We supply restaurant groups that cannot fill their runner shifts. We want a human-shaped waiter robot: a wheeled figure with a head and two arms that holds a tray, takes food to a table keyed in by staff, speaks, and returns.

1. Volume is 150 a year. Works cost is at most EUR 3,800 each, and tooling for the whole robot at most EUR 60,000.
2. It carries 10 kg on one food-safe tray. The tray has a flat floor of at least 240 x 380 mm and a rim 850 to 1,100 mm above the ground.
3. It is at most 780 mm long, 600 mm wide and 1,650 mm high, and at most 60 kg, so that two people can lift it.
4. It turns round on the spot in an aisle 1.3 m wide.
5. It drives at 0.5 m/s or more, starts loaded on a 5 % ramp, and crosses 2 mm floor strips.
6. It serves for 5 hours on a charge. It runs on 24 V, to suit our chargers, and draws no more than 100 W.
7. It follows the 30 mm magnetic tape and reads the RFID table cards already on our floors.
8. It halts for people ahead and for bags on the floor, and has an emergency stop. From full speed it stops within 300 mm on a dry floor, also down the 5 % ramp.
9. It stays upright, undamaged and loaded when a guest leans on the tray's front edge with 200 N.
10. With batteries too low to drive, staff can push it away with less than 40 N.
11. It stands damp kitchen air and wiping. Spilt drinks must not reach the electrics.
12. One technician can change batteries and drive parts on site without taking off the outer body.

# The design

## What the aisle and the leaning guest demand

Frame: x ahead and y to the left of the base's centre, z up from the floor, in mm. I allow 50 kg for the robot, so 60 kg or 589 N loaded. The centre of mass is estimated at x = -16, 354 high when empty, and x = 35, 455 high when loaded.

Three cases set the design:
- 200 N on the tray's front rim at x = 463.
- The tray corner's sweep in a 1.3 m aisle.
- Braking with a high load on a short wheelbase.

## Where the wheels and the weight go

| Choice | Taken | Rejected | Why it loses |
|---|---|---|---|
| Rear support | Drive axle at x = -75, tail casters behind | Same axle, no tail casters | Empty, it tips back at atan(59/354) = 9.5° |
| Axle position | x = -75, sweep 1.16 m | x = -186, as the rear support | Sweep is 2 x (√(619² + 208²) + 30) = 1.37 m |
| Battery | Two 12 V, 22 Ah lead-acid, low at the rear | Lithium pack of about 4 kg | The centre of mass moves some 27 forward and the lean it holds drops to about 160 N; it also costs more |
| Large shells | Rotational moulding | Injection moulding | The body's waist traps a core, and tools this large would use up the tooling budget |

Four casters keep the robot level. Two nylon glides at x = 203 hang 5 above the floor. A lean tips the robot 4° about the front casters, then the glides land. The loaded centre of mass is then 135 behind them and the tray rim 330 ahead, so they hold 589 x 135/330 = 240 N. With the casters swung sideways, as a turn can leave them, the drive springs help it over at about 190 N. It then tips 6°, and the glides hold only 589 x 120/363 = 195 N.

## Keeping the drive tyres pressed down

Six wheels on a rigid frame would leave the drive tyres hanging over a hollow. Each drive wheel therefore sits on a trailing carrier with its pivot 95 ahead of the axle and 49 high. A 5 N/mm spring, compressed from 65 to 50, gives 75 N at 145 from the pivot. That is 75 x 145/95 = 114 N at the tyre, or about 133 N with the unit's weight. Rubber buffers end the swing at 4°, about 6.5 of wheel travel each way.

Driving force presses the tyre down further. On a wet floor (friction 0.3) the two grip with 2 x 0.3 x 133/(1 - 0.3 x 49/95) = 94 N.

A loaded start up 5 % needs 29 N for the slope, about 18 N for rolling and 18 N for 0.3 m/s². That is 65 N, or 2.4 N m a wheel. Each wheel has a 40 W, 3,000 rpm brushless motor on a 40:1 right-angle gearbox, rated 4 N m and 8 N m peak. On 150 wheels this gives π x 0.15 x 75/60 = 0.59 m/s. The gearbox shaft is rated for 500 N, and the tyre presses on it with about 210 N at the top of its travel.

## Arms that carry, shells that only cover

The tray is bolted to rails on four steel posts, which stand on bent 25 x 2 tubes inside the arms. Worst is a lean on one front corner. The near arm takes 200 x 420/364 = 231 N, plus 49 N of food.

- **Tube:** at the rear post's hole the moment is 57 N m. On a net section of about 327 mm³ that is 174 MPa, against 235 for S235.
- **Shoulder plate, 48 x 8:** a twist of 121 N m gives 132 MPa of shear. With bending that is about 230 MPa combined. S235 would have nothing left, so this plate is S355.

The shoulder plates bolt to the cap of a welded mast of four 20 x 20 x 1.5 tubes. The body hangs from the same cap, so no shell carries the tray.

## Skins and skeleton at 150 a year

| Pieces | Material | Process | What it asks of the shape |
|---|---|---|---|
| Base, body, yoke, head | PA6, 3.5 to 4.5 | Rotational moulding, routing | Closed forms, round edges, room for swelling |
| Door, neck, arm halves | ABS, 3 | Thermoforming | Open shapes with draft |
| Hands | PA12 | Powder printing | Hollow, with ways out for powder |
| Tray | Stainless 304, 0.8 | Drawing | 11° draft, 30 corners |
| Floor plate, caster bridge, carriers, brackets | S235, 4 to 6 | Laser, bending | Tabs where they are welded |
| Mast, arm cores | S235 tube | Sawing, bending | Straight cuts, one bend radius |
| Deck, sensor bracket, tray rails | 5052-H32 | Laser; bracket also bent, rails also milled | Flat blanks |
| Pillars, nose posts, spring caps | 6061-T6 | Turning | Bar sizes |
| Side lenses | Acrylic | Turning, polishing | Round |

Damp nylon grows. The skirt therefore hangs 22 deep inside the base's rim with a nominal gap of 4, and rests on nothing. A sponge seal closes the gap.

Motors, casters, wheels, batteries, sensors, switches and the mirror visor are bought, which serves the cost aim.

## Seeing tape, people and bags

The tape sensor and card reader hang 20 above the floor on an aluminium bracket. The steel floor plate is cut away around them.

An ultrasonic sensor 638 high and two photoelectric sensors guard the tray's front. An infrared sensor under the floor plate looks out beneath the shell for bags. While the robot drives ahead, each of them halts it with 0.6 m left, ahead of the tray or, for bags, of the base. Down a wet 5 % ramp it would need 0.61 to stop from the motors' full 0.59 m/s, and 0.1 for reaction. From the 0.5 m/s it is held to, it needs 0.44 + 0.085 = 0.52 m, so 0.3 m would be too little.

In a turn, a 1.3 m aisle leaves only 650 - (463 + 75) = 112 mm ahead of the tray. There only the ultrasonic sensor counts, at a second setting that halts the robot with 55 left. If drive thrust stays above 75 N for 0.3 s, the drives drop out.

## Stopping, and moving it when flat

The stop button opens two circuits. One drops the motor relay and closes the spring-applied brakes; the other disables the drivers. A held release button lifts the brakes past the key, the stop button and the controller.

Braking unloads the drive tyres. Their springs then tilt the robot forward by about 1.5°, which brings the centre of mass from 99 to 87 behind the front casters. At friction 0.6 the tyres carry 589 x 87/(209 + 0.6 x 455) = 106 N together. Deceleration is 0.6 x 106/60 = 1.06 m/s², so the robot stops in 0.59²/2.12 = 0.16 m. Down 5 % it takes 0.305 m, and 0.1 m for reaction makes 0.405 m, which is too long. The controller therefore holds the robot to 0.5 m/s. Down the ramp it then stops in 0.5²/(2 x 0.57) = 0.219 m, or 0.304 m with 0.085 for reaction, which is still just too long.

## Leads, assembly and service

Motor and battery leads stay near the deck. Signal and charging leads climb inside the mast in rubber combs. The motor leads have a loop long enough to lower a drive unit until its plugs can be reached.

1. Weld the chassis, mast and arm cores.
2. Fit casters, floor sensors, mast, pillars, batteries and deck, and wire them in the open.
3. Lower the base shell and bolt it from below. Screw up the drive units.
4. Lower the body, then fit arms, yoke and head.
5. Fit the tray and the door.

The 186-wide hatch passes a battery that measures 183 in its carrying cradle. Two plugs and two strap screws free both batteries. A drive unit drops out below after four screws and two plugs, with the robot on a stand.

## Check against the brief

| Need | Verdict |
|---|---|
| 1 Cost, tooling | Not costed. Rotational moulding, sheet steel, lead-acid and bought units serve it; both sums must be worked out before release |
| 2 Tray | Met: 10 kg, food-safe stainless 304, flat floor 268 x 424, rim at 990 |
| 3 Size, mass | Met: 694 x 544 x 1,500. Mass is estimated at 50 to 53 kg, to be weighed |
| 4 Turning | Met: 1.16 m |
| 5 Speed, ramp, strip | Speed and ramp met. A 2 mm strip from rest needs about 126 N: there is grip for it dry, not wet, and the thrust limit leaves 0.3 s for it. If it sticks at a strip entered in its route, the controller backs off and retakes it once at 0.3 m/s: 2.7 J of motion against 1.2 J to lift the whole robot by 2 mm. Anywhere else it stays halted and calls staff, since a foot in its way trips the same limit. For a start against a wet strip, larger front casters or more load on the tyres must be worked out. To be tested |
| 6 Running time, supply | 24 V met. 45 W cruising for 5 h is 225 of 528 Wh; time and the 100 W peak to be tested |
| 7 Tape, cards | To be tested on site, as are keying in a table, speech and the return: their keypad, voice module and speakers are drawn, the software is still to be written |
| 8 Halting | Stopping just missed by calculation: held to 0.5 m/s, it takes 219 + 85 = 304 mm down the dry ramp, where 0.59 m/s would take 305 + 100 = 405. It needs quicker brakes or more weight at the rear. Stopping and halting ahead are to be tested. Missed in a turn and while it backs off, where nothing looks for bags |
| 9 Lean | Tipping met by calculation with the casters trailing, 240 N, but missed with them sideways, 195 N: the glides must sit lower or further ahead. Whether the food stays put is to be tested. The arm steel stays below yield; the tray's thin rim and its welded studs are to be tested |
| 10 Pushing | About 25 N estimated, to be tested. Fully dead batteries cannot lift the brakes, so that case is missed: the brakes also need a hand release within reach of staff, which lets them close when let go and unhooks when a drive unit is lowered, at some extra cost |
| 11 Spills | To be tested. The lap opens upwards, so the sponge seal does the work. It is squeezed by 1.5, but 0.5 % scatter of both shells can open the gap by 2, so it must be thicker. For damp air, the bare wheel springs need a coating or stainless wire |
| 12 Service | Batteries met. Drive parts met once the robot is on a stand, for which one person needs a jack |

Weak spots, all still open:
- Down a wet 5 % ramp it needs about 0.52 m to stop from 0.5 m/s. The forward sensors are set for that, so in a busy aisle it halts more often. The buyer has to say whether that suits the service.
- Nothing watches the sides or rear while it turns or backs off, and in a turn nothing looks for bags. It needs sensors that stop it before a tray corner or its back reaches anyone, or its base a bag; their number, places and cost have to be worked out.
- Loaded, the tail casters carry only a few newtons each, so braking lifts them. How to bring weight back has to be worked out.

The model that follows doesn't yet contain the side and rear sensors, the hand release or the other changes named above. All must be in place before any robot goes to a restaurant.

design.py (build123d, millimetres) builds the pieces and their assembly, and ends with product, the parts list, where each made piece names the folder of its shop programs. Its other words: bodies: what moves as one, the first standing still; joins: how the copies of a body hold; joints: a tree, each at 0 in the pose drawn; stops: copies that meet at the end of a range; rolls: how it runs on the floor; springs: their two ends; cables: drawn only; order: each copy with the way it comes from, and how far; show: about six seconds of the product at work; along: threaded on before the wire is fixed; carries: the load of its use; yearly: how many are made in a year; spec: the ratings, loads, sizes and flows of such a product; drives: what moves each axis; tools: tool points with their payload. Part 1 of 4:

FILE: design.py
"""Restaurant waiter robot: a tape-guided tray carrier on two sprung drive wheels and four casters."""

import math
from functools import cache

from build123d import *


# ================================================================ sizes of the skin
# Rows of an upright shell: height, back, front, half width, fullness (2 is an ellipse).
SHELL_WALL = 4.5
BASE_BOTTOM, HEM, SKIRT_FOOT = 28, 300, 278
BASE_ROWS = [(BASE_BOTTOM, -225, 225, 265, 3.3), (55, -230, 230, 271, 3.3), (85, -231, 231, 272, 3.25), (140, -229, 229, 267, 3.1),
             (210, -220, 219, 251, 2.9), (260, -210, 207, 234, 2.75), (HEM, -198, 194, 217, 2.6)]
BASE_FOOT_R, BASE_TOP_R = 14, 7
BASE_MOUTH = (218, 258, 1250, 140)  # half length, half width, radius of sides and of corners
# The base shell stands on two ledges and comes off only for an overhaul: batteries, fuses and boards are reached through the door,
# drive units and casters from below
LEDGE_Y, LEDGE_R, NUT_STRIP = 234, 40, (140, 14, 6)
BASE_SCREW_X, BASE_SCREW_Y = 60, 243
BASE_SCREWS = [(x, y) for x in (BASE_SCREW_X, -BASE_SCREW_X) for y in (BASE_SCREW_Y, -BASE_SCREW_Y)]
HEM_OUTLINE, HEM_X = (182.5, 203, 460, 142), -2
# The skirt hangs 22 deep in the base's rim and bears on nothing. Scatter (0.5 %) and swelling (0.8 %) of both shells leave a lap of 16 to 36.
# A sponge seal in the rim centres the skirt and keeps out what is spilt
HEM_INSET, HEM_GAP = 9, 4  # how far the hem's edge lies inside the skirt's outline, and the base's rim outside it
SEAL_BULB, SEAL_TAIL = (5.5, 12), (4, 8)  # wide and high
LENS_D, LENS_Z, LENS_FLANGE_D, LENS_PLUG, LENS_CROWN, LENS_FLANGE = 110, 187, 116, 6, 3, 3
LENS_DIMPLE = 5

SHOULDER_Z, HEM_R = 1122, 8
BODY_TOP = SHOULDER_Z + SHELL_WALL
BODY_ROWS = [(SKIRT_FOOT, -186, 181, 205, 2.6), (420, -173, 174, 191, 2.6), (540, -162, 168, 179, 2.6), (660, -151, 162, 167, 2.6),
             (740, -142, 155, 155, 2.6), (800, -130, 147, 142, 2.6), (860, -110, 138, 127, 2.6), (905, -87, 131, 114, 2.6),
             (945, -77, 129, 109, 2.6), (980, -82, 134, 116, 2.7), (1015, -94, 141, 128, 2.8), (1045, -96, 141, 130, 2.8),
             (1075, -95, 134, 129, 2.8), (1104, -91, 122, 127, 2.8), (BODY_TOP, -86, 110, 122, 2.8)]
# The body hangs by its lid on the mast's cap, so that yoke and neck are placed from one plate. The shoulder plates leave by a slot
LID_SLOT_X, LID_SLOT_W, LID_SLOT_DEPTH, LID_HOLE = 16.5, 81, 11, 96
HATCH_W, HATCH_H, HATCH_R, DOOR_Z = 186, 262, 16, 487  # the opening passes a battery
DOOR_W, DOOR_H, DOOR_R, DOOR_WALL, SEAL_T, SEAL_W = 200, 282, 14, 3, 2, 6
SONAR_Z, SONAR_HOLE = 638, 18.5
SWITCH_Y, SWITCH_Z, SWITCH_HOLE = 52, 829, 22.5  # 22 mm panel devices to IEC 60947-5-1
# Between stop button and key lies a flush button that lifts the brakes
JACK_Z, JACK_HOLE = 790, 8.2  # charging socket
GROMMET_Z, GROMMET_HOLE = 962, 14
# Hinge, lock and keypad of the door
HINGE_Y, HINGE_Z, HINGE_L, HINGE_D, HINGE_LIFT, LEAF_T = -105, 520, 190, 6, 3.5, 1
HINGE_SCREWS_Z = (HINGE_Z - 76, HINGE_Z, HINGE_Z + 76)
FIXED_SCREW_Y, MOVING_SCREW_Y = -115, -84
LOCK_Y, LOCK_Z, LOCK_HOLE = 68, 528, 16.5
KEYPAD_W, KEYPAD_H, KEYPAD_Z, KEYPAD_T, KEY_PITCH, KEYPAD_HOLE = 90, 160, 495, 2, 20, 12

YOKE_WALL, YOKE_HEM, YOKE_HEM_SLOPE = 3.5, 1015, 3.5
YOKE_ROWS = [(996, -100, 148, 135, 2.8), (1020, -101, 148, 135, 2.8), (1045, -102, 147, 135, 2.8), (1075, -104, 140, 136, 2.8),
             (1104, -104, 129, 136, 2.8), (1135, -97, 111, 136, 2.7), (1160, -80, 86, 129, 2.55), (1177, -53, 60, 104, 2.4),
             (1184, -24, 32, 68, 2.2), (1186, -6, 14, 30, 2.1)]
SLEEVE_AT, SLEEVE_SLOPE, SLEEVE_RIM_R, SLEEVE_BLEND = (6, 142, 1042), 43, 8, 8
SLEEVE_ROWS = [(0, -44, 114, 57, 2.4), (20, -52, 121, 62, 2.3), (45, -48, 116, 59, 2.2), (70, -35, 99, 49, 2.1), (87, -14, 76, 35, 2),
               (96, 10, 52, 17, 2), (98, 26, 36, 5, 2)]
ARCH_W, ARCH_H, ARCH_TOP = 118, 80, 1094
ARMHOLE_X, ARMHOLE_L, ARMHOLE_W, ARMHOLE_TOP = 4, 86, 66, 1122
ARMPIT_SLOT, ARMPIT_TOP = 54, 1085  # lets the yoke down over the shoulder plates
YOKE_SCREW_AT, YOKE_BUMPER_AT, BUMPER_T = (55, 1030), (75, 1085), 3  # two screws in its back, two bumpers on the chest

NECK_X, NECK_BOTTOM, NECK_TOP_D, NECK_DRAFT, NECK_WALL, NECK_HOLE = 8, 1163, 105, 4, 3, 116
HEAD_WALL, CHIN, HEIGHT, CHIN_R = 4, 1220, 1500, 7
HEAD_ROWS = [(CHIN, -93, 109, 94, 2), (1260, -118, 129, 113, 2), (1310, -137, 142, 128, 2), (1360, -143, 145, 133, 2),
             (1410, -130, 133, 124, 2), (1450, -103, 106, 100, 2), (1480, -63, 67, 63, 2), (1495, -29, 33, 30, 2), (HEIGHT, -1, 5, 3, 2)]
EAR_X, EAR_Z, EAR_FLOOR, EAR_FLOOR_D, EAR_FLARE, EAR_R, EAR_HOLE = -15, 1362, 113, 40, 26, 5, 20.5
FACE_W, FACE_H, FACE_R, FACE_Z = 150, 120, 20, 1362  # the opening behind the visor
HEAD_SCREW_AT = 25
HEAD_SCREWS = [(NECK_X + x * HEAD_SCREW_AT, y * HEAD_SCREW_AT) for x in (1, -1) for y in (1, -1)]
POST_HOLE = 40
VISOR_T, VISOR_SCREWS = 2, [(29, 1394), (78, 1307)]  # x and z of the upper and the lower screw on each side
VISOR_ROWS = [(1262, -122, 149, 122, 2), (1300, -136, 158, 133, 2), (1340, -142, 161, 137, 2), (1394, -136, 150, 132, 2),
              (1430, -120, 132, 119, 2), (1468, -88, 102, 92, 2)]
VISOR_SIDE = [(180, 1468), (72, 1428), (12, 1400), (72, 1296), (180, 1273)]

# Rows of an arm from shoulder to wrist: x and z of its outer edge, x and z of its inner edge, half width, fullness.
ARM_Y, ARM_TOP, WRIST_X, ARM_WALL = 182, 1112, 262, 3
ARM_ROWS = [(-36, 1126, 29, 1134, 29, 2), (-36, 1092, 36, 1104, 30, 2), (-29, 1058, 43, 1076, 31, 2), (-11, 1005, 58, 1026, 33, 2),
            (10, 945, 75, 975, 32, 2), (24, 905, 83, 956, 32, 2.1), (42, 882, 90, 948, 33, 2.2), (75, 880, 101, 944, 33, 2.3), (140, 885, 143, 940, 31, 2.4),
            (190, 888, 190, 935, 30, 2.4), (220, 889, 220, 933, 30, 2.4), (245, 889, 245, 933, 30, 2.4),
            (265, 889, 265, 933, 30, 2.4), (285, 889, 285, 933, 30, 2.4)]
# Rows of the left palm: x, inner edge, outer edge, underside, top, fullness.
CUFF_ROW = (-30, 30, 889, 933, 2.4)
PALM_ROWS = [(WRIST_X, *CUFF_ROW), (285, -38, 33, 888, 933, 2.7), (310, -46, 32, 890, 933, 3), (332, -47, 30, 894, 932, 3.2),
             (356, -42, 23, 907, 927, 3.2)]
FINGERS = [(-35, 368), (-18, 378), (-1, 382), (16, 377)]  # y and tip
KNUCKLE_X, KNUCKLE_Z, KNUCKLE_R, FINGER_Z, FINGER_R = 322, 909, 14, 921, 11
THUMB = ((280, 14, 912), 15, (336, 30, 919), 11)
CUFF, GLUE, SEAM = 16, 0.15, 0.08

TRAY_X, TRAY_L, TRAY_W, TRAY_RIM, TRAY_DEPTH, TRAY_T = 303, 320, 476, 990, 44, 0.8
TRAY_FLANGE, TRAY_DRAFT, TRAY_CORNER, TRAY_FLOOR_R, TRAY_LIP_R = 9, 11, 30, 10, 4
TRAY_EDGE_R, TRAY_EDGE_H = 3, 4  # the rim is turned down, so that no cut edge meets a guest

SIDES = (1, -1)  # left, right
UP, DOWN, AHEAD, ASTERN = (0, 0, 1), (0, 0, -1), (1, 0, 0), (-1, 0, 0)
ON_FLOOR, HANGING = (Align.CENTER, Align.CENTER, Align.MIN), (Align.CENTER, Align.CENTER, Align.MAX)
CLEAR = {3: 3.4, 4: 4.5, 5: 5.5, 6: 6.6, 8: 9}
PITCH = {3: 0.5, 4: 0.7, 5: 0.8, 6: 1, 8: 1.25}
SHELL_HOLE, LID_SCREW_HOLE, YOKE_HOLE, INSERT_L = 7.5, 6.6, 5, 4
INSERT_HOLE = {3: 4, 4: 5}
CLINCH = {4: (5.4, 7.9, 2), 6: (8.7, 11, 4)}  # hole, body across, body high
DOOR_LIFT = SEAL_T + DOOR_WALL
LAMP_D, LAMP_T, LAMP_SEAT, LENS_WALL, LENS_PLAY, LENS_EDGE = 80, 6, 80.4, 3, 0.15, 0.8  # silicone fills the wedge between its flat flange and the shell
BLOCK_THREAD, SHAFT_THREAD, FOOT_THREAD = 14, 12, 19


def channel(half, foot, roof):
    """The middle line of a sheet that is bent to a U."""
    return [(-half, foot), (-half, roof), (half, roof), (half, foot)]


# Bottom plate and casters. The casters stand as far ahead as they can swing inside the shell
PLATE_TOP, PLATE_T, PLATE_OUTLINE = BASE_BOTTOM, 6, (219, 259, 1250, 135)
PLATE_Z = PLATE_TOP - PLATE_T
PLATE_FRONT, HORN_X, HORN_Y = 95, 160, 173  # the front is cut away between two horns, so that no steel lies near the floor sensors
CASTER_X, CASTER_Y = 155, 118
CASTERS = [(CASTER_X, side * CASTER_Y) for side in SIDES]
CASTER_H, CASTER_D, CASTER_W, CASTER_TRAIL, CASTER_PLATE, CASTER_PLATE_T = 85, 63, 24, 21, 60, 2.5
CASTER_SCREWS = [(x, y) for x in (22, -22) for y in (22, -22)]
# One bridge carries both casters, on a rear wall and two legs; its x is measured from the casters.
BRIDGE_T, BRIDGE_WALL_X, BRIDGE_LEG_X, BRIDGE_LEG_Y, BRIDGE_LEG_W, BRIDGE_TAB = 5, -65, -31, 182, 52, 20
BRIDGE_NOSE, BRIDGE_SEAT, BRIDGE_BAY = 35, (85, 150), (-43, 60)
BRIDGE_BEND = 1.5 * BRIDGE_T
BRIDGE_WALL_W = 2 * (BRIDGE_LEG_Y - 2 * BRIDGE_T)
LEG_LINE, WALL_LINE = (channel(half, PLATE_TOP, CASTER_H + BRIDGE_T / 2) for half in (BRIDGE_LEG_Y, -BRIDGE_WALL_X))
# Two posts under the bridge's toes end in glides 5 above the floor, which catch the robot if someone leans on the tray
NOSE_X, NOSE_Y, NOSE_POST_D, NOSE_GAP, GLIDE, GLIDE_STUD, BRIDGE_TOE = 203, 72, 16, 5, (20, 10), 10, (58, 25)
NOSE_POSTS = [(NOSE_X, side * NOSE_Y) for side in SIDES]
NOSE_POST_Z = NOSE_GAP + GLIDE[1]
NOSE_POST_L = CASTER_H - NOSE_POST_Z
# Two small casters stand in the rear corners, each under a bracket that also carries a pillar
TAIL_X, TAIL_Y, TAIL_H, TAIL_D, TAIL_W, TAIL_TRAIL, TAIL_ROOM = -172, 138, 55, 40, 16, 14, 37
TAIL_RACE, TAIL_STEM = (28, 7), 15
TAIL_CASTERS = [(TAIL_X, side * TAIL_Y) for side in SIDES]
TAIL_T, TAIL_BRACKET_W, TAIL_NOSE, TAIL_PILLAR = 4, 42, 17, (11, -25)
TAIL_LINE = [(-TAIL_ROOM - TAIL_T / 2, PLATE_TOP), (-TAIL_ROOM - TAIL_T / 2, TAIL_H + TAIL_T / 2), (TAIL_NOSE, TAIL_H + TAIL_T / 2)]
TAIL_BUFFERS, TAIL_BUFFER, TAIL_STUD = [(-205, side * 70) for side in SIDES], (20, 15), 5  # they meet the floor if it rears while the casters lead

# Drive units: each wheel sits on the shaft of a right-angle gear motor, on a trailing arm, so that driving presses it down
AXLE_X, WHEEL_D, WHEEL_Y, WHEEL_W, WHEEL_SLOT = -75, 150, 184, 36, (128, 44)
# Each unit is built on a plate of its own. With the robot on a stand, four screws let it down through a window in the bottom plate
DRIVE_PLATE, DRIVE_PLATE_AT = (209, 156, 4), (-45.5, 155)
DRIVE_PLATE_SCREWS = [(-123, 103), (20, 87), (-120, 223), (35, 223)]
WINDOW = [(-250, TAIL_Y - TAIL_ROOM), (-141, TAIL_Y - TAIL_ROOM), (-133, 114), (-111, 114), (-111, 98), (68, 98), (68, 152), (56, 164), (56, 212),
          (-145, 212), (-145, 280), (-250, 280)]
AXLE_Z = WHEEL_D / 2
MOTOR_RPM, RATIO, GEARBOX, GEARBOX_L, GEARBOX_SQUARE = 3000, 40, 60, 54, 46
MOTOR_PARTS = [(50, 60), (48, 35), (42, 14)]  # diameter and length of motor, brake and encoder
MOTOR_SOCKETS, MOTOR_SEAT, MOTOR_PLUG_H = [(78, 18), (110, 12)], 26, 30  # plugs of motor and brake: distance from the shaft, and diameter
PILOT_D, PILOT_L, SHOULDER_D, SHAFT_D, HUB_L = 28, 3, 15, 12, 26
KEY_W, KEY_L, KEY_DEPTH = 4, 20, 2.5  # DIN 6885 A
END_WASHER = (4.3, 20, 2)
# A carrier is measured from its axle, in the middle of its fork.
CARRIER_T, CARRIER_GAP, CARRIER_Y, CHEEK_TOP, CARRIER_ROOF = 5, 40, 180, 32, 40
PIVOT_ARM, PIVOT_DROP, SWING, PIN_D, BUSH = 95, 26, 4, 10, (12, 9, 18, 1)  # bush: outside, length, flange, flange thickness
FORK_H, FORK_NOSE, FORK_END = 28, 122, 82
TONGUE_X, TONGUE_W, TONGUE_END, TONGUE_SLOT = -50, 34, -62, (20, 9.5)
MOTOR_FACE, FORK_OUT = (CARRIER_Y + end * (CARRIER_GAP / 2 + CARRIER_T) for end in (-1, 1))
HUB_Y = WHEEL_Y - WHEEL_W / 2
PIVOT_X, PIVOT_Z = AXLE_X + PIVOT_ARM, AXLE_Z - PIVOT_DROP
CLIP_GROOVE = (9, 1.15)  # DIN 6799, 9
BLOCK, LEAD_IN = (25, 37.2, 40), 0.4
BLOCK_SCREWS = (10, -10)
GUIDE_X, GUIDE_Y, GUIDE_D, GUIDE_ROD, GUIDE_TOP, GUIDE_THREAD, BUFFER_T = AXLE_X + TONGUE_X, 133, 16, 8, 186, 26, 3
# The four casters keep the robot level with any load. Each carrier floats midway between its buffers, and 75 N at the spring
# press its tyre down with 133 N; it follows the floor 6.5 down (56 N) and 6.5 up (210 N).
SPRING_D, SPRING_WIRE, SPRING_COILS, SPRING_FREE, SPRING_FITTED = 24, 2.5, 8, 65, 50
SPRING_Z = AXLE_Z + CARRIER_ROOF + CARRIER_T
CAP_D, CAP_T = 26, 4
BUFFER_GAP = (PIVOT_X - GUIDE_X + GUIDE_D / 2) * math.tan(math.radians(SWING))
LOWER_BUFFER_Z = round(PIVOT_Z + (SPRING_Z - CARRIER_T - PIVOT_Z) / math.cos(math.radians(SWING)) - BUFFER_GAP - BUFFER_T, 1)
UPPER_BUFFER_Z = round(PIVOT_Z + (SPRING_Z - PIVOT_Z) / math.cos(math.radians(SWING)) + BUFFER_GAP, 1)


def hat(leg, brim, foot, roof, thickness):
    """The middle line of a sheet that is bent to a hat."""
    half = [(leg, roof + thickness / 2), (leg, foot + thickness / 2), (brim, foot + thickness / 2)]
    return [(-y, z) for y, z in half[::-1]] + half


# Pillars and deck
FRONT_PILLARS = [(68, side * 182) for side in SIDES]
REAR_PILLARS = [(TAIL_X + TAIL_PILLAR[0], side * (TAIL_Y + TAIL_PILLAR[1])) for side in SIDES]
PILLARS = FRONT_PILLARS + REAR_PILLARS
PILLAR_AF, PILLAR_L, PILLAR_STUD, DECK_T = 14, 210, 14, 3
TOP_Z = PLATE_TOP + PILLAR_L
ON_TOP, REAR_PILLAR_L = TOP_Z + DECK_T, TOP_Z - TAIL_H - TAIL_T
TOP_DECK, BATTERY_BAY, MAST_BAY = (192, 205, 496, 141), (-164, -46, 97), (95, 70)
DECK_CABLE_HOLES, DECK_CABLE_HOLE = [(114, side * 153) for side in SIDES], 18
SADDLE_Y, SADDLE_PAD, SADDLE_FRAME, SADDLE_WINDOW = 188, (16, 16, 2), (12, 4, 18), (8, 8)
DRIVER, DRIVER_AT = (80, 50, 28), (123, 81)
VOICE, VOICE_AT, RADIO, RADIO_AT = (56, 34, 16), (-100, 143), (48, 30, 14), (-108, -142)
SPEAKER_X, SPEAKER_FRAME, SPEAKER_HOLE, SPEAKER_SCREWS = 146, 58, 48, [(24, 24), (-24, -24)]
RAIL_AT, RAIL_L, RAIL_W, RAIL_H = (11, 115), 130, 35, 7.5  # top-hat rail to EN 60715
FUSE_X, BOARD_FUSE_X, RELEASE_FUSE_X, BREAKER_X, RELAY_X, TERMINAL_Y, TERMINAL_H = -35, -16, 3, 22, 46, 32, 48
BOARD, BOARD_AT, BOARD_T, STANDOFF_H, STANDOFF_D = (90, 140), (26, -122), 1.6, 10, 4.2
BOARD_PLACE = Pos(*BOARD_AT, TOP_Z + STANDOFF_H) * Rot(Z=-90)
BOARD_HOLES = [(x, y) for x in (39, -39) for y in (64, -64)]
# Sockets of the main board, in its own coordinates. Only leads that may be swapped without harm share a family and a number of pins.
SOCKETS = {"right tray sensor": (-37, -50), "stop button": (-37, -35.5), "keypad": (-37, -21), "eyes": (-37, -9), "sonar": (-37, 4), "charger": (-37, 19),
           "key switch": (-37, 33), "left tray sensor": (-37, 48), "right lamp": (37, -54), "right driver": (37, -41), "tape sensor": (37, -23),
           "card reader": (37, -3), "left driver": (37, 17), "left lamp": (37, 33), "relay": (37, 50), "voice": (-12, -62), "radio": (10, -62),
           "supply": (-16, 61), "brakes": (22, 61), "release button": (-12, -42), "foot sensor": (10, -42)}

# Batteries: each has a carrying cradle and a lead with a plug, both fitted on the bench. With the two plugs drawn and the strap off,
# the front one lifts out by its handle through the deck and the door, and the rear one is pulled into its place and follows
CRADLE_T, CRADLE_RIM, HANDLE_W, HANDLE_RISE = 1, 12, 25, 26
BATTERY_SOCKETS, BATTERY_SOCKET_HOLE, BATTERY_SOCKET_L, BATTERY_PLUG_H = [(-70, 112), (-99, 112)], 20.5, 12, 36
BATTERY, BATTERY_X, BATTERY_TERMINAL = (77, 181, 167), -129, (26, 76, 160)
PAN_T, PAN_INSIDE, PAN_H = 1.5, (160, 185), 25
BATTERY_Z = PLATE_TOP + PAN_T + CRADLE_T
STRAP_T, STRAP_W, PAD, PAD_SQUEEZE = 4, 30, (24, 160, 10), 3  # soft foam, 150 N on the two batteries
STRAP_Z = BATTERY_Z + BATTERY[2] + PAD[2] - PAD_SQUEEZE
STRAP_LINE = hat(88, 122, ON_TOP, STRAP_Z, STRAP_T)
STRAP_SCREW_Y = 112
STRAP_SCREWS = [(BATTERY_X, side * STRAP_SCREW_Y) for side in SIDES]

SENSOR_Z, SENSOR_H, TAPE_X, READER_X, SENSOR_SCREW_Y, CABLE_HOLE = 20, 20, 193, 145, 30, 10
BRACKET_T, BRACKET_W, BRACKET_NOSE, BRACKET_TOP, READER_WINDOW = 3, 80, 205, 76, (50, 44)
BRACKET_SCREW_Y, BRACKET_SCREW_Z, BRACKET_SLOT_Z, BRACKET_SLOT = 26, 68, 65, 12.5
BRACKET_X, BRACKET_ROOF = CASTER_X + BRIDGE_WALL_X + BRIDGE_T / 2, SENSOR_Z + SENSOR_H
BRACKET_LINE = [(BRACKET_X + BRACKET_T / 2, BRACKET_TOP), (BRACKET_X + BRACKET_T / 2, BRACKET_ROOF + BRACKET_T / 2), (BRACKET_NOSE, BRACKET_ROOF + BRACKET_T / 2)]
# The foot sensor hangs under the bottom plate and looks ahead beneath the floor sensors and the shell, between the glides
FOOT_SENSOR, FOOT_SENSOR_X, FOOT_EYE, FOOT_EYE_Z, FOOT_SENSOR_GRIP = (50, 32, 12), 61, (24, 4), 14, 5
FOOT_SENSOR_SCREWS, FOOT_LEAD_X = [(FOOT_SENSOR_X, side * 9) for side in SIDES], 42

# Mast and arm cores
TUBE, TUBE_WALL, MAST_X, MAST_HALF, RUNGS_Z = 20, 1.5, 20, 45, (430, 780)
FOOT, FOOT_SCREW_Y = (30, 160, 8), 68
CAP, CAP_HOLE = (144, 132, 6), 18
MAST_FOOT, MAST_TOP = PLATE_TOP + FOOT[2], SHOULDER_Z - CAP[2]
SHELL_SCREWS = [(MAST_X + end * 63, side * 40) for end in SIDES for side in SIDES]
SHOULDER_T, SHOULDER_R, SHOULDER_FOOT = 8, 24, (54, 20, 66, 118)
SHOULDER_SCREWS = [(x, y) for x in (-3, 43) for y in (31, 55)]
POST, POST_WALL, POST_TOP, NECK_PLATE_D, NECK_PLATE_T = 25, 3, 1396, 92, 6
NECK_PLATE_Z = CHIN - NECK_WALL - NECK_PLATE_T
# Neck, head and head bracket are screwed together from below, on the bench. The screws' heads drop into the neck plate,
# and the bracket's tongue is screwed to the post through the face.
HEAD_BRACKET_T, HEAD_FOOT, HEAD_TONGUE, POST_SCREWS_Z, SCREW_NEST = 4, (-33, 37, 66), (22, 114), (1316, 1330), 13
HEAD_FLOOR = CHIN + HEAD_WALL
EYE_BOARD, EYE_HOLES, EYE_SPACER, EYE_SOCKET = (120, 50), (17, -17), 45, (24, -14)
EYE_X = NECK_X + POST / 2 + EYE_SPACER
CORE_D, CORE_WALL, CORE_R, CORE_SLANT, CORE_TOP_X, CORE_Z, CORE_END = 25, 2, 50, 18, 3, 910, 324
ELBOW_X = 58
CORE_LINE = [(CORE_TOP_X, SHOULDER_Z + SHOULDER_T), (CORE_TOP_X, CORE_Z + (ELBOW_X - CORE_TOP_X) / math.tan(math.radians(CORE_SLANT))),
             (ELBOW_X, CORE_Z), (CORE_END, CORE_Z)]
RAIL_POSTS_X, RAIL_POST_D, RAIL_POST_SHANK, POST_NOTCH, PALM_HOLE = (232, 308), 14, 12, 16, 12
FORMER, FORMER_Z = (68, 56, 10), 1094
# The leads that climb the mast, from right to left with their diameters; a rubber comb on each front rung grips them.
LEADS = {"spare": 3.4, "right tray sensor": 3, "stop button": 4, "keypad": 3, "eyes": 4, "release button": 4, "sonar": 4, "charger": 4, "key switch": 4,
         "left tray sensor": 3, "ears": 3.4}
COMB, COMB_X, LANE_X, LANE_PITCH = (36, 68, 3), 54, 42, 6
LANES = {name: (k - (len(LEADS) - 1) / 2) * LANE_PITCH for k, name in enumerate(LEADS)}

# Under the tray
TRAY_FLOOR = TRAY_RIM - TRAY_DEPTH
TRAY_RAIL, TRAY_RAIL_X, CUSHION, CUSHION_Y = (166, 60, 10), 295, (150, 16, 2), 20
TRAY_RAIL_Z = TRAY_FLOOR - CUSHION[2] - TRAY_RAIL[2]
# Each rail hangs on two studs that are welded under the floor. The screws from the posts pass through slots across the rail into square nuts
# that slide in its pockets, so that each post may stand 6 to either side of its place. A drift through the post finds the nut.
TRAY_STUDS_X, TRAY_STUD, TRAY_STUD_HOLE, TRAY_NUT_SEAT = (252, 358), (10, 12), 5.5, 13
TRAY_FLOAT, SLIDE_NUT, NUT_POCKET = 6, (10, 5), (10.4, 28, 6)
TRAY_PLUG, TRAY_PLUG_AT = (10, 36), (144, 55, 964)  # the sensors' leads are plugged between tray and belly
TRAY_SENSOR, TRAY_SENSOR_AT, SENSOR_STUD_Y, STUD_FLANGE, SENSOR_NUT_DEPTH = (28, 32, 12), (422, 187), 9, (7, 1), 4.5


# ================================================================ shaping the skin
def smooth(rows, count):
    """Rows at even steps along a fair curve through the given ones."""
    steps = [math.dist(a[:4], b[:4]) for a, b in zip(rows, rows[1:])]
    rates = [[(v - u) / h for u, v in zip(a, b)] for a, b, h in zip(rows, rows[1:], steps)]
    inner = [[(p * k + q * h) / (h + k) for p, q in zip(a, b)] for a, b, h, k in zip(rates, rates[1:], steps, steps[1:])]
    slopes = [[2 * r - s for r, s in zip(rates[0], inner[0])], *inner, [2 * r - s for r, s in zip(rates[-1], inner[-1])]]
    out = []
    for i in range(count):
        s, k = i * sum(steps) / (count - 1), 0
        while k < len(steps) - 1 and s > steps[k]:
            s, k = s - steps[k], k + 1
        t, h = s / steps[k], steps[k]
        out.append([(1 + 2 * t) * (1 - t) ** 2 * a + t * (1 - t) ** 2 * h * p + t * t * (3 - 2 * t) * b + t * t * (t - 1) * h * q
                    for a, b, p, q in zip(rows[k], rows[k + 1], slopes[k], slopes[k + 1])])
    return out


def oval(a, b, n, start=180, count=32):
    """Points round an oval of half sizes a and b and fullness n."""
    ways = [(math.cos(t), math.sin(t)) for t in (math.radians(start + 360 * k / count) for k in range(count))]
    return [(a * c / (r := (abs(c) ** n + abs(s) ** n) ** (1 / n)), b * s / r) for c, s in ways]


def inset(rings, wall):
    """Rings of points moved in by a wall, square to the surface; the end rings stay flat."""
    inside, count = [], len(rings[0])
    for i, ring in enumerate(rings):
        before, after = rings[max(i - 1, 0)], rings[min(i + 1, len(rings) - 1)]
        inside.append([p - (ring[(k + 1) % count] - ring[k - 1]).cross(after[k] - before[k]).normalized() * wall for k, p in enumerate(ring)])
    for end in (0, -1):
        ring = rings[end]
        square = (ring[0] - ring[count // 2]).cross(ring[count // 4] - ring[-count // 4]).normalized()
        level = sum(p.dot(square) for p in inside[end]) / count
        inside[end] = [p + square * (level - p.dot(square)) for p in inside[end]]
    return inside


def lofted(rings, wall=0):
    """The solid through rings of points; with a wall, the room that is left inside it."""
    return Solid.make_loft([Wire([Edge.make_spline(ring, periodic=True, parameters=list(range(len(ring) + 1)))]) for ring in inset(rings, wall)])


def upright(rows, wall, count, start=180):
    return lofted([[Vector((back + front) / 2 + x, y, z) for x, y in oval((front - back) / 2, half, n, start)]
                   for z, back, front, half, n in smooth(rows, count)], wall)


def flat_end(solid, z, radius, wall, keep):
    """Ends a loft in a flat at height z, with a round edge."""
    level = z + wall * (1 if keep == Keep.TOP else -1)
    solid = solid.split(Plane.XY.offset(level), keep) if wall else solid
    return solid.fillet(radius - wall, [e for e in solid.edges() if abs((e @ 0).Z - level) + abs((e @ 0.5).Z - level) < 0.01])


@cache
def base_form(wall=0):
    return flat_end(flat_end(upright(BASE_ROWS, wall, 14), BASE_BOTTOM, BASE_FOOT_R, wall, Keep.TOP), HEM, BASE_TOP_R, wall, Keep.BOTTOM)


@cache
def body_form(wall=0):
    form = upright(BODY_ROWS, wall, 44, start=90)
    return form if wall < 1 and wall else flat_end(flat_end(form, SKIRT_FOOT, HEM_R, wall, Keep.TOP), BODY_TOP, HEM_R, wall, Keep.BOTTOM)


@cache
def yoke_form(wall=0):
    form = flat_end(upright(YOKE_ROWS, wall, 26), YOKE_ROWS[0][0], HEM_R, wall, Keep.TOP)
    sleeve = flat_end(upright(SLEEVE_ROWS, wall, 18), 0, SLEEVE_RIM_R, wall, Keep.TOP).moved(Pos(SLEEVE_AT) * Rot(X=SLEEVE_SLOPE) * Rot(Z=90))
    for cap in (sleeve, sleeve.mirror(Plane.XZ)):
        joined = form.fuse(cap)
        form = joined.fillet(SLEEVE_BLEND + wall, new_edges(form, cap, combined=joined))
    return form


@cache
def head_form(wall=0):
    form = flat_end(upright(HEAD_ROWS, wall, 26), CHIN, CHIN_R, wall, Keep.TOP)
    flare, deep = math.radians(EAR_FLARE), 40
    floor_r = EAR_FLOOR_D / 2 + wall * (1 - math.sin(flare)) / math.cos(flare)
    for side in SIDES:
        ear = Solid.make_cone(floor_r, floor_r + deep * math.tan(flare), deep, Plane((EAR_X, side * (EAR_FLOOR - wall), EAR_Z), z_dir=(0, side, 0)))
        ear = ear.fillet(EAR_R + wall, [min(ear.edges().filter_by(GeomType.CIRCLE), key=lambda e: e.radius)])
        dimpled = form.cut(ear)
        form = dimpled.fillet(EAR_R - wall, new_edges(form, ear, combined=dimpled))
    return form


@cache
def visor_form(wall=0):
    return upright(VISOR_ROWS, wall, 12)


def arm_rings(wall=0):
    rings = []
    for x0, z0, x1, z1, half, n in smooth(ARM_ROWS, 44):
        outer, inner = Vector(x0, 0, z0), Vector(x1, 0, z1)
        rings.append([(outer + inner) / 2 + (inner - outer) * u - Vector(0, v * half, 0) for u, v in oval(0.5, 1, n)])
    return inset(rings, wall)


@cache
def arm_form(wall=0):
    """The left half of an arm and a little more; with a wall, the room inside it."""
    past = 3 if wall else 1
    arcs = [ring[-past:] + ring[:len(ring) // 2 + past + 1] for ring in arm_rings(wall)]
    return Solid.make_loft([Wire([Edge.make_spline(arc, parameters=list(range(len(arc)))), Edge.make_line(arc[-1], arc[0])]) for arc in arcs])


def along_x(rows):
    return [[Vector(x, (y0 + y1) / 2 + y, (z0 + z1) / 2 + z) for y, z in oval((y1 - y0) / 2, (z1 - z0) / 2, n, start=90)] for x, y0, y1, z0, z1, n in rows]


@cache
def tray_form(depth=0):
    """What lies above the tray's upper face; with a depth, above a face that much lower."""
    draft = math.radians(TRAY_DRAFT)
    grown = depth * (1 / math.cos(draft) - math.tan(draft))
    with BuildPart() as form:
        with BuildSketch(Plane.XY.offset(-depth)):
            RectangleRounded(TRAY_L - 2 * (TRAY_FLANGE - grown), TRAY_W - 2 * (TRAY_FLANGE - grown), TRAY_CORNER + grown)
        extrude(amount=-(TRAY_DEPTH - TRAY_T), taper=TRAY_DRAFT)
        fillet(form.edges().group_by(Axis.Z)[0], TRAY_FLOOR_R + depth)
        with Locations((0, 0, -depth)):
            Box(TRAY_L + 80, TRAY_W + 80, 30 + depth, align=ON_FLOOR)
        fillet(form.faces().filter_by_position(Axis.Z, -depth - 0.01, -depth + 0.01)[0].inner_wires()[0].edges(), TRAY_LIP_R + TRAY_T - depth)
    return form.part


def meet(form, start, way):
    """Where a line from outside first meets a form, and the form's normal there."""
    start, way = Vector(start), Vector(way)
    point, normal = min(form.find_intersection_points(Axis(start, way)), key=lambda hit: (hit[0] - start).dot(way))
    return point, normal if normal.dot(way) < 0 else -normal


def spot(form, start, way):
    """The plane that touches a form there; its x is level."""
    point, normal = meet(form, start, way)
    return Plane(point, x_dir=Vector(0, 0, 1).cross(normal), z_dir=normal)


def rise(form, plane, d, pick):
    """How far a form's face lies above a plane, at its highest or lowest round a circle."""
    ring = [plane.from_local_coords((x, y, 15)) for x, y in oval(d / 2, d / 2, 2, count=16)]
    return pick(plane.to_local_coords(meet(form, p, -plane.z_dir)[0]).Z for p in ring)


def back(y, z, lift=0):
    return spot(body_form(), (-400, y, z), (1, 0, 0)).offset(lift)


def front(y, z):
    return spot(body_form(), (400, y, z), (-1, 0, 0))


def lens_spot(side):
    return spot(base_form(), (0, side * 400, LENS_Z), (0, -side, 0))


@cache
def visor_spots():
    """The two upper screws, then the two lower ones."""
    return [spot(visor_form(), (x, side * 300, z), (0, -side, 0)) for x, z in VISOR_SCREWS for side in SIDES]


@cache
def body_holes():
    """Panel holes in the body: plane and diameter."""
    return {"sonar": (front(0, SONAR_Z), SONAR_HOLE), "grommet": (front(0, GROMMET_Z), GROMMET_HOLE), "stop": (back(-SWITCH_Y, SWITCH_Z), SWITCH_HOLE),
            "key": (back(SWITCH_Y, SWITCH_Z), SWITCH_HOLE), "release": (back(0, SWITCH_Z), SWITCH_HOLE), "jack": (back(0, JACK_Z), JACK_HOLE)}


def hinge_screws(y, lift=0):
    return [back(y, z, lift) for z in HINGE_SCREWS_Z]


def yoke_screws():
    return [back(side * YOKE_SCREW_AT[0], YOKE_SCREW_AT[1]) for side in SIDES]


def on_yoke(plane):
    """The same place, carried out to the yoke's face."""
    return plane.offset(rise(yoke_form(), plane, CLEAR[4], max))


def cushion(a, b, side_r, corner_r):
    """A rectangle with crowned sides and round corners."""
    with BuildSketch() as outline:
        Rectangle(2 * a + 2, 2 * b + 2)
        for centre in ((a - side_r, 0), (side_r - a, 0), (0, b - side_r), (0, side_r - b)):
            with Locations(Pos(centre) * Rot(Z=45)):
                Circle(side_r, mode=Mode.INTERSECT)
        fillet(outline.vertices(), corner_r)
    return outline.sketch


def inside_hem(by):
    return Pos(HEM_X, 0) * cushion(*(size - by for size in HEM_OUTLINE))


def lid_slot():
    return Pos(LID_SLOT_X, 0) * panel(LID_SLOT_W, 2 * ARM_Y - 60, 12)


def base_mouth():
    with BuildSketch() as outline:
        add(cushion(*BASE_MOUTH))
        Rectangle(3 * BASE_MOUTH[0], 2 * LEDGE_Y, mode=Mode.INTERSECT)
        fillet(outline.vertices().filter_by(lambda v: abs(v.Y) > LEDGE_Y - 0.01), LEDGE_R)
    return outline.sketch


def on_back(sketch, y, z):
    """Prisms that stand out of the back of the skirt."""
    return [Solid.extrude(f, (-150, 0, 0)) for f in (Plane.YZ.offset(-80) * Pos(y, z) * sketch).faces()]


def panel(w, h, r):
    with BuildSketch() as outline:
        RectangleRounded(w, h, r)
    return outline.sketch


def layer(sketch, y, z, low, high):
    """What a sketch covers of the skirt's back, between two heights above it."""
    return (Part(on_back(sketch, y, z)) & body_form(-high)) - body_form(-low)


def armhole(side):
    with BuildSketch() as outline:
        with Locations((ARMHOLE_X, side * ARM_Y)):
            SlotOverall(ARMHOLE_L, ARMHOLE_W)
    return outline.sketch


def armpit_slot(side):
    with BuildSketch() as outline:
        with Locations((CORE_TOP_X, side * (ARM_Y - 40))):
            RectangleRounded(ARMPIT_SLOT, 70, 12)
    return outline.sketch


def arch():
    """The notch in the yoke's front: a tight crown, two long flanks and upright feet."""
    half, foot = ARCH_W / 2, ARCH_TOP - ARCH_H
    with BuildSketch() as outline:
        with BuildLine():
            crown = ThreePointArc((-0.6 * half, ARCH_TOP - 0.2 * ARCH_H), (0, ARCH_TOP), (0.6 * half, ARCH_TOP - 0.2 * ARCH_H))
            flank = TangentArc(crown @ 1, (half, foot), tangent=crown % 1)
            mirror(flank, Plane.YZ)
            Polyline((half, foot), (half, foot - 40), (-half, foot - 40), (-half, foot))
        make_face()
    return outline.sketch


def digit(root, root_r, tip, tip_r):
    """A finger: a taper with a round end."""
    length = (Vector(tip) - Vector(root)).length
    with BuildPart() as finger:
        with BuildSketch(Plane.XZ):
            Polygon((0, 0), (root_r, 0), (tip_r, length + tip_r), (0, length + tip_r), align=None)
        revolve()
        fillet(finger.edges().filter_by(GeomType.CIRCLE).sort_by(Axis.Z)[-1], tip_r - 1)
    return Plane(root, z_dir=Vector(tip) - Vector(root)) * finger.part


# ================================================================ pieces: the skin
def make_base_shell():
    with BuildPart() as shell:
        add(base_form())
        add(base_form(SHELL_WALL), mode=Mode.SUBTRACT)
        extrude(Plane.XY.offset(BASE_BOTTOM - 1) * base_mouth(), 20, dir=UP, mode=Mode.SUBTRACT)
        extrude(Plane.XY.offset(HEM - 10) * inside_hem(-HEM_GAP), 20, dir=UP, mode=Mode.SUBTRACT)
        with Locations([(x, y, BASE_BOTTOM) for x, y in BASE_SCREWS]):
            Hole(SHELL_HOLE / 2, 8)
        with Locations([lens_spot(side) for side in SIDES]):
            Cylinder(LENS_D / 2, 30, mode=Mode.SUBTRACT)
    return shell.part


def make_body_shell():
    with BuildPart() as shell:
        add(body_form())
        add(body_form(SHELL_WALL), mode=Mode.SUBTRACT)
        extrude(Plane.XY.offset(SKIRT_FOOT - 10) * inside_hem(HEM_INSET), 20, dir=UP, mode=Mode.SUBTRACT)
        extrude(Plane.XY.offset(BODY_TOP - LID_SLOT_DEPTH) * lid_slot(), 20, dir=UP, mode=Mode.SUBTRACT)
        add(on_back(panel(HATCH_W, HATCH_H, HATCH_R), 0, DOOR_Z), mode=Mode.SUBTRACT)
        with Locations((NECK_X, 0, BODY_TOP)):
            Hole(LID_HOLE / 2, 8)
        with Locations([(x, y, BODY_TOP) for x, y in SHELL_SCREWS]):
            Hole(LID_SCREW_HOLE / 2, 8)
        for plane, d in body_holes().values():
            with Locations(plane):
                Hole(d / 2, 12)
        with Locations(hinge_screws(FIXED_SCREW_Y)):
            Hole(INSERT_HOLE[3] / 2, 8)
        with Locations(yoke_screws()):
            Hole(INSERT_HOLE[4] / 2, 8)
    return shell.part


def make_door():
    with BuildPart() as door:
        add(layer(panel(DOOR_W, DOOR_H, DOOR_R), 0, DOOR_Z, SEAL_T, DOOR_LIFT))
        for plane, d in door_holes():
            with Locations(plane):
                Hole(d / 2, 8)
    return door.part


def door_holes():
    return [(back(LOCK_Y, LOCK_Z, DOOR_LIFT), LOCK_HOLE), (back(0, KEYPAD_Z, DOOR_LIFT), KEYPAD_HOLE),
            *[(plane, CLEAR[3]) for plane in hinge_screws(MOVING_SCREW_Y, DOOR_LIFT)]]


def make_yoke():
    with BuildPart() as yoke:
        add(yoke_form())
        add(yoke_form(YOKE_WALL), mode=Mode.SUBTRACT)
        split(bisect_by=Plane(Pos(0, 0, YOKE_HEM) * Rot(Y=-YOKE_HEM_SLOPE)), keep=Keep.TOP)
        extrude(Plane.YZ.offset(100) * arch(), 60, dir=AHEAD, mode=Mode.SUBTRACT)
        for side in SIDES:
            extrude(Plane.XY.offset(ARMHOLE_TOP) * armhole(side), 140, dir=DOWN, mode=Mode.SUBTRACT)
            extrude(Plane.XY.offset(ARMPIT_TOP) * armpit_slot(side), 90, dir=DOWN, mode=Mode.SUBTRACT)
        with Locations((NECK_X, 0, YOKE_ROWS[-1][0])):
            Hole(NECK_HOLE / 2, 40)
        with Locations([on_yoke(plane) for plane in yoke_screws()]):
            Hole(YOKE_HOLE / 2, 8)
    return yoke.part


@cache
def neck_form(wall=0, bottom=NECK_BOTTOM):
    slope = math.tan(math.radians(NECK_DRAFT))
    top_r, high = NECK_TOP_D / 2 - wall * (1 - slope), CHIN - wall - bottom
    cone = Solid.make_cone(top_r + high * slope, top_r, high, Plane((NECK_X, 0, bottom)))
    return cone.fillet(6 - wall, [cone.edges().filter_by(GeomType.CIRCLE).sort_by(Axis.Z)[-1]])


def make_neck():
    with BuildPart() as neck:
        add(neck_form())
        add(neck_form(NECK_WALL), mode=Mode.SUBTRACT)
        with Locations((NECK_X, 0, CHIN)):
            Hole(POST_HOLE / 2)
        with Locations([(x, y, CHIN) for x, y in HEAD_SCREWS]):
            Hole(CLEAR[5] / 2)
    return neck.part


def make_head():
    with BuildPart() as head:
        add(head_form())
        add(head_form(HEAD_WALL), mode=Mode.SUBTRACT)
        extrude(Plane.YZ.offset(60) * Pos(0, FACE_Z) * panel(FACE_W, FACE_H, FACE_R), 100, dir=AHEAD, mode=Mode.SUBTRACT)
        for plane, d in head_holes():
            with Locations(plane):
                Hole(d / 2, 12)
    return head.part


def head_holes():
    return [(Plane((NECK_X, 0, CHIN), z_dir=DOWN), POST_HOLE), *[(Plane((x, y, CHIN), z_dir=DOWN), CLEAR[5]) for x, y in HEAD_SCREWS],
            *[(ear_spot(side), EAR_HOLE) for side in SIDES], *[(on_head(plane), INSERT_HOLE[4]) for plane in visor_spots()]]


def on_head(plane):
    """The place of a visor screw, carried in to the head's face."""
    return plane.offset(rise(head_form(), plane, INSERT_HOLE[4], min))


def ear_spot(side):
    return Plane((EAR_X, side * EAR_FLOOR, EAR_Z), x_dir=AHEAD, z_dir=(0, side, 0))


def make_visor():
    with BuildPart() as visor:
        with BuildSketch(Plane.XZ) as side_view:
            Polygon(*VISOR_SIDE, align=None)
            fillet(side_view.vertices().sort_by(Axis.X)[0], 12)
            fillet(side_view.vertices().sort_by_distance((*VISOR_SIDE[3], 0))[0], 14)
            fillet(side_view.vertices().sort_by_distance((*VISOR_SIDE[1], 0))[0], 400)
        extrude(amount=200, both=True)
        add(visor_form(), mode=Mode.INTERSECT)
        add(visor_form(VISOR_T), mode=Mode.SUBTRACT)
        with Locations(visor_spots()):
            Hole(CLEAR[4] / 2, 6)
    return visor.part


def make_arm_half_left():
    """Each arm is glued together from a left and a right half."""
    with BuildPart() as half:
        add(arm_form())
        split(bisect_by=Plane.XY.offset(ARM_TOP), keep=Keep.BOTTOM)
        split(bisect_by=Plane.YZ.offset(WRIST_X - SEAM), keep=Keep.BOTTOM)
        split(bisect_by=Plane.XZ.offset(-SEAM), keep=Keep.BOTTOM)
        add(arm_form(ARM_WALL), mode=Mode.SUBTRACT)
        with Locations((RAIL_POSTS_X[0], 0, CORE_Z)):  # notches for the rail post and its screw
            Hole(POST_NOTCH / 2, 40)
    return half.part


def make_arm_half_right():
    return mirror(make_arm_half_left(), Plane.XZ)


def make_left_hand():
    with BuildPart() as hand:
        add(lofted(along_x(smooth(PALM_ROWS, 10))))
        add(lofted(along_x([(x, *CUFF_ROW) for x in (WRIST_X - CUFF, WRIST_X + 1)]), ARM_WALL + GLUE))  # the cuff inside the forearm
        for y, tip in FINGERS:
            add(digit((KNUCKLE_X, y * 0.8 - 2, KNUCKLE_Z + 1), KNUCKLE_R, (tip - FINGER_R, y, FINGER_Z), FINGER_R))
        add(digit(*THUMB))
        with BuildPart(mode=Mode.SUBTRACT):  # hollow, but for a rib that carries the core
            add(lofted(along_x(smooth(PALM_ROWS, 10)[:-1]), ARM_WALL))
            split(bisect_by=Plane.YZ.offset(WRIST_X + 4), keep=Keep.TOP)
            with Locations((CORE_END - 4, 0, CORE_Z)):
                Box(6, 120, 60, mode=Mode.SUBTRACT)
        with BuildSketch(Plane.YZ.offset(CORE_END + 2)):  # socket for the core
            with Locations((0, CORE_Z)):
                Circle(CORE_D / 2 + GLUE)
        extrude(amount=-100, mode=Mode.SUBTRACT)
        with BuildSketch(Plane.XY.offset(CORE_Z)):  # slot for the rail post
            with Locations((RAIL_POSTS_X[1] - 50, 0)):
                SlotCenterToCenter(100, POST_NOTCH)
        extrude(amount=30, mode=Mode.SUBTRACT)
        with Locations((RAIL_POSTS_X[1], 0, CORE_Z)):  # way in for the tray's screw
            Cylinder(PALM_HOLE / 2, 30, align=HANGING, mode=Mode.SUBTRACT)
    return hand.part


def make_right_hand():
    return mirror(make_left_hand(), Plane.XZ)


def tray_outline(grown):
    return panel(TRAY_L + 2 * grown, TRAY_W + 2 * grown, TRAY_CORNER + grown)


def make_tray():
    with BuildPart() as tray:
        extrude(Plane.XY.offset(1) * tray_outline(-TRAY_EDGE_R), TRAY_DEPTH + 2, dir=DOWN)
        add(tray_form(TRAY_T), mode=Mode.INTERSECT)
        add(tray_form(), mode=Mode.SUBTRACT)
        with BuildSketch(Plane.XZ) as edge:
            with BuildLine():
                bend = CenterArc((TRAY_L / 2 - TRAY_EDGE_R, -TRAY_EDGE_R), TRAY_EDGE_R - TRAY_T / 2, 90, -90)
                Line(bend @ 1, ((bend @ 1).X, -TRAY_EDGE_H))
            trace(line_width=TRAY_T)
        sweep(edge.sketch, path=tray_outline(-TRAY_EDGE_R).wire())
    return tray.part


def make_side_lens():
    with BuildPart() as lens:
        with BuildSketch(Plane.XZ):
            with BuildLine():
                plug, face, floor = LENS_D / 2 - LENS_PLAY, LENS_PLUG, LENS_PLUG - LENS_WALL
                Polyline((0, face + LENS_CROWN), (0, floor), (LAMP_SEAT / 2, floor), (LAMP_SEAT / 2, -LENS_FLANGE), (LENS_FLANGE_D / 2, -LENS_FLANGE),
                         (LENS_FLANGE_D / 2, 0), (plug, 0), (plug, face - LENS_EDGE), (plug - LENS_EDGE, face))
                TangentArc((0, face + LENS_CROWN), (plug - LENS_EDGE, face), tangent=(1, 0))
            make_face()
            point = face + LENS_CROWN - LENS_DIMPLE / 2
            Polygon((0, point), (LENS_DIMPLE, point + LENS_DIMPLE), (0, point + LENS_DIMPLE), align=None, mode=Mode.SUBTRACT)
        revolve()
    return lens.part

# ================================================================ pieces: chassis, drives and frame
def bent(line, thickness):
    """The section of a sheet along its middle line, bent at an inner radius of one thickness."""
    with BuildSketch() as section:
        with BuildLine():
            FilletPolyline(*line, radius=1.5 * thickness)
        trace(line_width=thickness)
    return section.sketch


def turned(*points):
    """Half the section of a round piece: radius and height."""
    with BuildSketch(Plane.XZ) as section:
        Polygon(*points, align=None)
    return section.sketch


def drilled(d, depth, size=None, thread=None):
    """A blind hole from z = 0 down, with the drill's point and its thread."""
    r, tip = d / 2, d / 2 / math.tan(math.radians(59))
    mouth = [(size / 2, 0), (size / 2, -thread), (r, -thread)] if size else [(r, 0)]
    with BuildPart() as hole:
        revolve(turned((0, 0), *mouth, (r, -depth), (0, -depth - tip)))
    return hole.part


def tap_hole(size, thread):
    return drilled(round(size - PITCH[size] + 0.01, 1), thread + 3 * PITCH[size], size, thread)


MAST_SCREWS = [(MAST_X + x * MAST_HALF, y * FOOT_SCREW_Y) for x in SIDES for y in SIDES]
GUIDES = [(GUIDE_X, side * GUIDE_Y) for side in SIDES]
PIVOT_SCREWS = [(PIVOT_X, side * CARRIER_Y + y) for side in SIDES for y in BLOCK_SCREWS]
DRIVE_SCREWS = [(x, side * y) for side in SIDES for x, y in DRIVE_PLATE_SCREWS]
AHEAD_OF = (Align.MIN, Align.CENTER)


def bottom_plate_flat():
    with BuildSketch() as flat:
        add(cushion(*PLATE_OUTLINE))
        with Locations((HORN_X, 0)):
            Rectangle(100, 600, align=AHEAD_OF, mode=Mode.SUBTRACT)
        with Locations((PLATE_FRONT, 0)):
            RectangleRounded(200, 2 * HORN_Y, 25, align=AHEAD_OF, mode=Mode.SUBTRACT)
        fillet(flat.vertices().group_by(Axis.X)[-1], 8)
        with Locations([(CASTER_X + BRIDGE_LEG_X, side * BRIDGE_LEG_Y) for side in SIDES]):
            RectangleRounded(BRIDGE_TAB + 1.4, BRIDGE_T + 0.4, 0.6, mode=Mode.SUBTRACT)
        with BuildSketch(mode=Mode.SUBTRACT) as windows:
            Polygon(*WINDOW, align=None)
            fillet(windows.vertices(), 4)
            mirror(about=Plane.XZ)
        with Locations([(TAIL_X, side * (TAIL_Y - TAIL_ROOM)) for side in SIDES]):
            RectangleRounded(BRIDGE_TAB + 1.4, 2 * TAIL_T + 0.2, 0.6, mode=Mode.SUBTRACT)
        with Locations(FRONT_PILLARS + MAST_SCREWS):
            Circle(CLEAR[8] / 2, mode=Mode.SUBTRACT)
        with Locations((FOOT_LEAD_X, 0)):
            Circle(CABLE_HOLE / 2, mode=Mode.SUBTRACT)
        with Locations(BASE_SCREWS):
            Circle(SHELL_HOLE / 2, mode=Mode.SUBTRACT)
    return flat.sketch


def make_bottom_plate():
    with BuildPart() as plate:
        extrude(bottom_plate_flat(), PLATE_T)
        with Locations(TAIL_BUFFERS + DRIVE_SCREWS):
            Hole(6 / 2)
        with Locations(FOOT_SENSOR_SCREWS):
            Hole(4 / 2)
    return plate.part


def drive_plate_flat():
    """The left one; turned over, it is the right one."""
    with BuildSketch() as flat:
        with Locations(DRIVE_PLATE_AT):
            Rectangle(*DRIVE_PLATE[:2])
        with Locations(TAIL_CASTERS[0]):
            Circle(TAIL_ROOM, mode=Mode.SUBTRACT)
        fillet(flat.vertices().filter_by(lambda v: abs(v.Y - TAIL_Y) > 1), 12)
        with Locations((AXLE_X, WHEEL_Y)):
            RectangleRounded(*WHEEL_SLOT, 9, mode=Mode.SUBTRACT)
        with Locations(GUIDES[0]):
            Circle(CLEAR[8] / 2, mode=Mode.SUBTRACT)
        with Locations(PIVOT_SCREWS[:2] + DRIVE_PLATE_SCREWS):
            Circle(CLEAR[6] / 2, mode=Mode.SUBTRACT)
    return flat.sketch


def make_drive_plate():
    with BuildPart() as plate:
        extrude(drive_plate_flat(), DRIVE_PLATE[2], dir=UP)
    return plate.part


TAIL_HOLES = [(0, 0), *[(end * TAIL_PILLAR[0], TAIL_PILLAR[1]) for end in SIDES]]


def make_tail_bracket():
    """Measured from its caster. Of the two holes for the pillar, each side takes the front one."""
    with BuildPart() as bracket:
        extrude(Plane.YZ * bent(TAIL_LINE, TAIL_T), TAIL_BRACKET_W / 2, both=True)
        with Locations((0, *TAIL_LINE[0])):
            Box(BRIDGE_TAB, TAIL_T, PLATE_T, align=HANGING)
        with Locations([(x, y, TAIL_H + TAIL_T) for x, y in TAIL_HOLES]):
            Hole(CLEAR[8] / 2, TAIL_T)
    return bracket.part


def make_nose_post():
    with BuildPart() as post:
        Cylinder(NOSE_POST_D / 2, NOSE_POST_L, align=ON_FLOOR)
        with Locations((0, 0, NOSE_POST_L)):
            add(tap_hole(8, FOOT_THREAD), mode=Mode.SUBTRACT)
        with Locations(Rot(X=180)):
            add(tap_hole(6, BLOCK_THREAD), mode=Mode.SUBTRACT)
    return post.part


def nut_strip_flat():
    return panel(*NUT_STRIP[:2], 3)


def make_nut_strip():
    with BuildPart() as strip:
        extrude(nut_strip_flat(), NUT_STRIP[2])
        with Locations([(end * BASE_SCREW_X, 0) for end in SIDES]):
            Hole(6 / 2)
    return strip.part


def bridge_top():
    """The flat between the bends: a seat for each caster, a toe for each post, and a bay for the sensors between them."""
    edge, (toe, slant), (inner, outer) = BRIDGE_LEG_Y - BRIDGE_BEND, BRIDGE_TOE, BRIDGE_SEAT
    half = [BRIDGE_BAY, (toe, BRIDGE_BAY[1]), (toe, inner), (BRIDGE_NOSE, inner + slant), (BRIDGE_NOSE, outer),
            (BRIDGE_LEG_X + BRIDGE_LEG_W / 2, edge), (BRIDGE_WALL_X + BRIDGE_BEND, edge)]
    with BuildSketch() as outline:
        Polygon(*half, *[(x, -y) for x, y in half[::-1]], align=None)
        fillet(outline.vertices().filter_by(lambda v: abs(v.Y) < edge - 1), 8)
        with Locations([(x, side * CASTER_Y + y) for side in SIDES for x, y in CASTER_SCREWS]):
            Circle(CLEAR[6] / 2, mode=Mode.SUBTRACT)
        with Locations([(x - CASTER_X, y) for x, y in NOSE_POSTS]):
            Circle(CLEAR[8] / 2, mode=Mode.SUBTRACT)
    return outline.sketch


def flange(line, thickness):
    """The first leg of a U with its bend."""
    (x, foot), (_, roof) = line[:2]
    return bent([(x, foot), (x, roof), (x + 2 * thickness, roof)], thickness)


def make_caster_bridge():
    with BuildPart() as bridge:
        extrude(Plane.XY.offset(CASTER_H) * bridge_top(), BRIDGE_T, dir=UP)
        extrude(Plane.XZ * flange(WALL_LINE, BRIDGE_T), BRIDGE_WALL_W / 2, both=True)
        for turn in (0, 180):
            extrude(Pos(BRIDGE_LEG_X, 0) * Rot(Z=turn) * (Plane.YZ * flange(LEG_LINE, BRIDGE_T)), BRIDGE_LEG_W / 2, both=True)
        with Locations([(BRIDGE_LEG_X, side * BRIDGE_LEG_Y, PLATE_TOP) for side in SIDES]):
            Box(BRIDGE_TAB, BRIDGE_T, PLATE_T, align=HANGING)
        with Locations([Plane.YZ.offset(BRIDGE_WALL_X) * Pos(side * BRACKET_SCREW_Y, BRACKET_SCREW_Z) for side in SIDES]):
            Hole(4 / 2, BRIDGE_T)
    return bridge.part


def pan_line(inside):
    half = (inside + PAN_T) / 2
    return [(-half, PAN_H), (-half, PAN_T / 2), (half, PAN_T / 2), (half, PAN_H)]


PAN_FLANGES = [size - 2 * PAN_T - 4 for size in PAN_INSIDE]


def make_battery_pan():
    with BuildPart() as pan:
        extrude(Plane.XZ * bent(pan_line(PAN_INSIDE[0]), PAN_T), PAN_FLANGES[1] / 2, both=True)
        extrude(Plane.YZ * bent(pan_line(PAN_INSIDE[1]), PAN_T), PAN_FLANGES[0] / 2, both=True)
    return pan.part


def make_battery_strap():
    with BuildPart() as strap:
        extrude(Plane.YZ * bent(STRAP_LINE, STRAP_T), STRAP_W / 2, both=True)
        with Locations([(0, side * STRAP_SCREW_Y, ON_TOP) for side in SIDES]):
            Cylinder(CLEAR[6] / 2, 3 * STRAP_T, mode=Mode.SUBTRACT)
    return strap.part


def pad_flat(length, width):
    return panel(length, width, 3)


def make_battery_pad():
    with BuildPart() as pad:
        extrude(pad_flat(*PAD[:2]), PAD[2])
    return pad.part


SENSOR_SCREWS = [(x, side * SENSOR_SCREW_Y) for x in (TAPE_X, READER_X) for side in SIDES]


def shelf_holes():
    """For the sensors' screws and the tape sensor's lead, and a window that keeps the metal off the reader's coil."""
    with BuildSketch() as holes:
        with Locations(SENSOR_SCREWS):
            Circle(CLEAR[4] / 2)
        with Locations((TAPE_X, 0)):
            Circle(CABLE_HOLE / 2)
        with Locations((READER_X, 0)):
            RectangleRounded(*READER_WINDOW, 5)
    return holes.sketch


def height_slots():
    with BuildSketch() as slots:
        with Locations([(side * BRACKET_SCREW_Y, 0) for side in SIDES]):
            SlotOverall(BRACKET_SLOT, CLEAR[4], rotation=90)
    return slots.sketch


def make_sensor_bracket():
    with BuildPart() as bracket:
        extrude(Plane.XZ * bent(BRACKET_LINE, BRACKET_T), BRACKET_W / 2, both=True)
        extrude(Plane.XY.offset(BRACKET_ROOF) * shelf_holes(), BRACKET_T, dir=UP, mode=Mode.SUBTRACT)
        extrude(Plane.YZ.offset(BRACKET_X) * Pos(0, BRACKET_SLOT_Z) * height_slots(), BRACKET_T, dir=AHEAD, mode=Mode.SUBTRACT)
    return bracket.part


GEARBOX_SCREWS = [(x * GEARBOX_SQUARE / 2, y * GEARBOX_SQUARE / 2) for x in SIDES for y in SIDES]
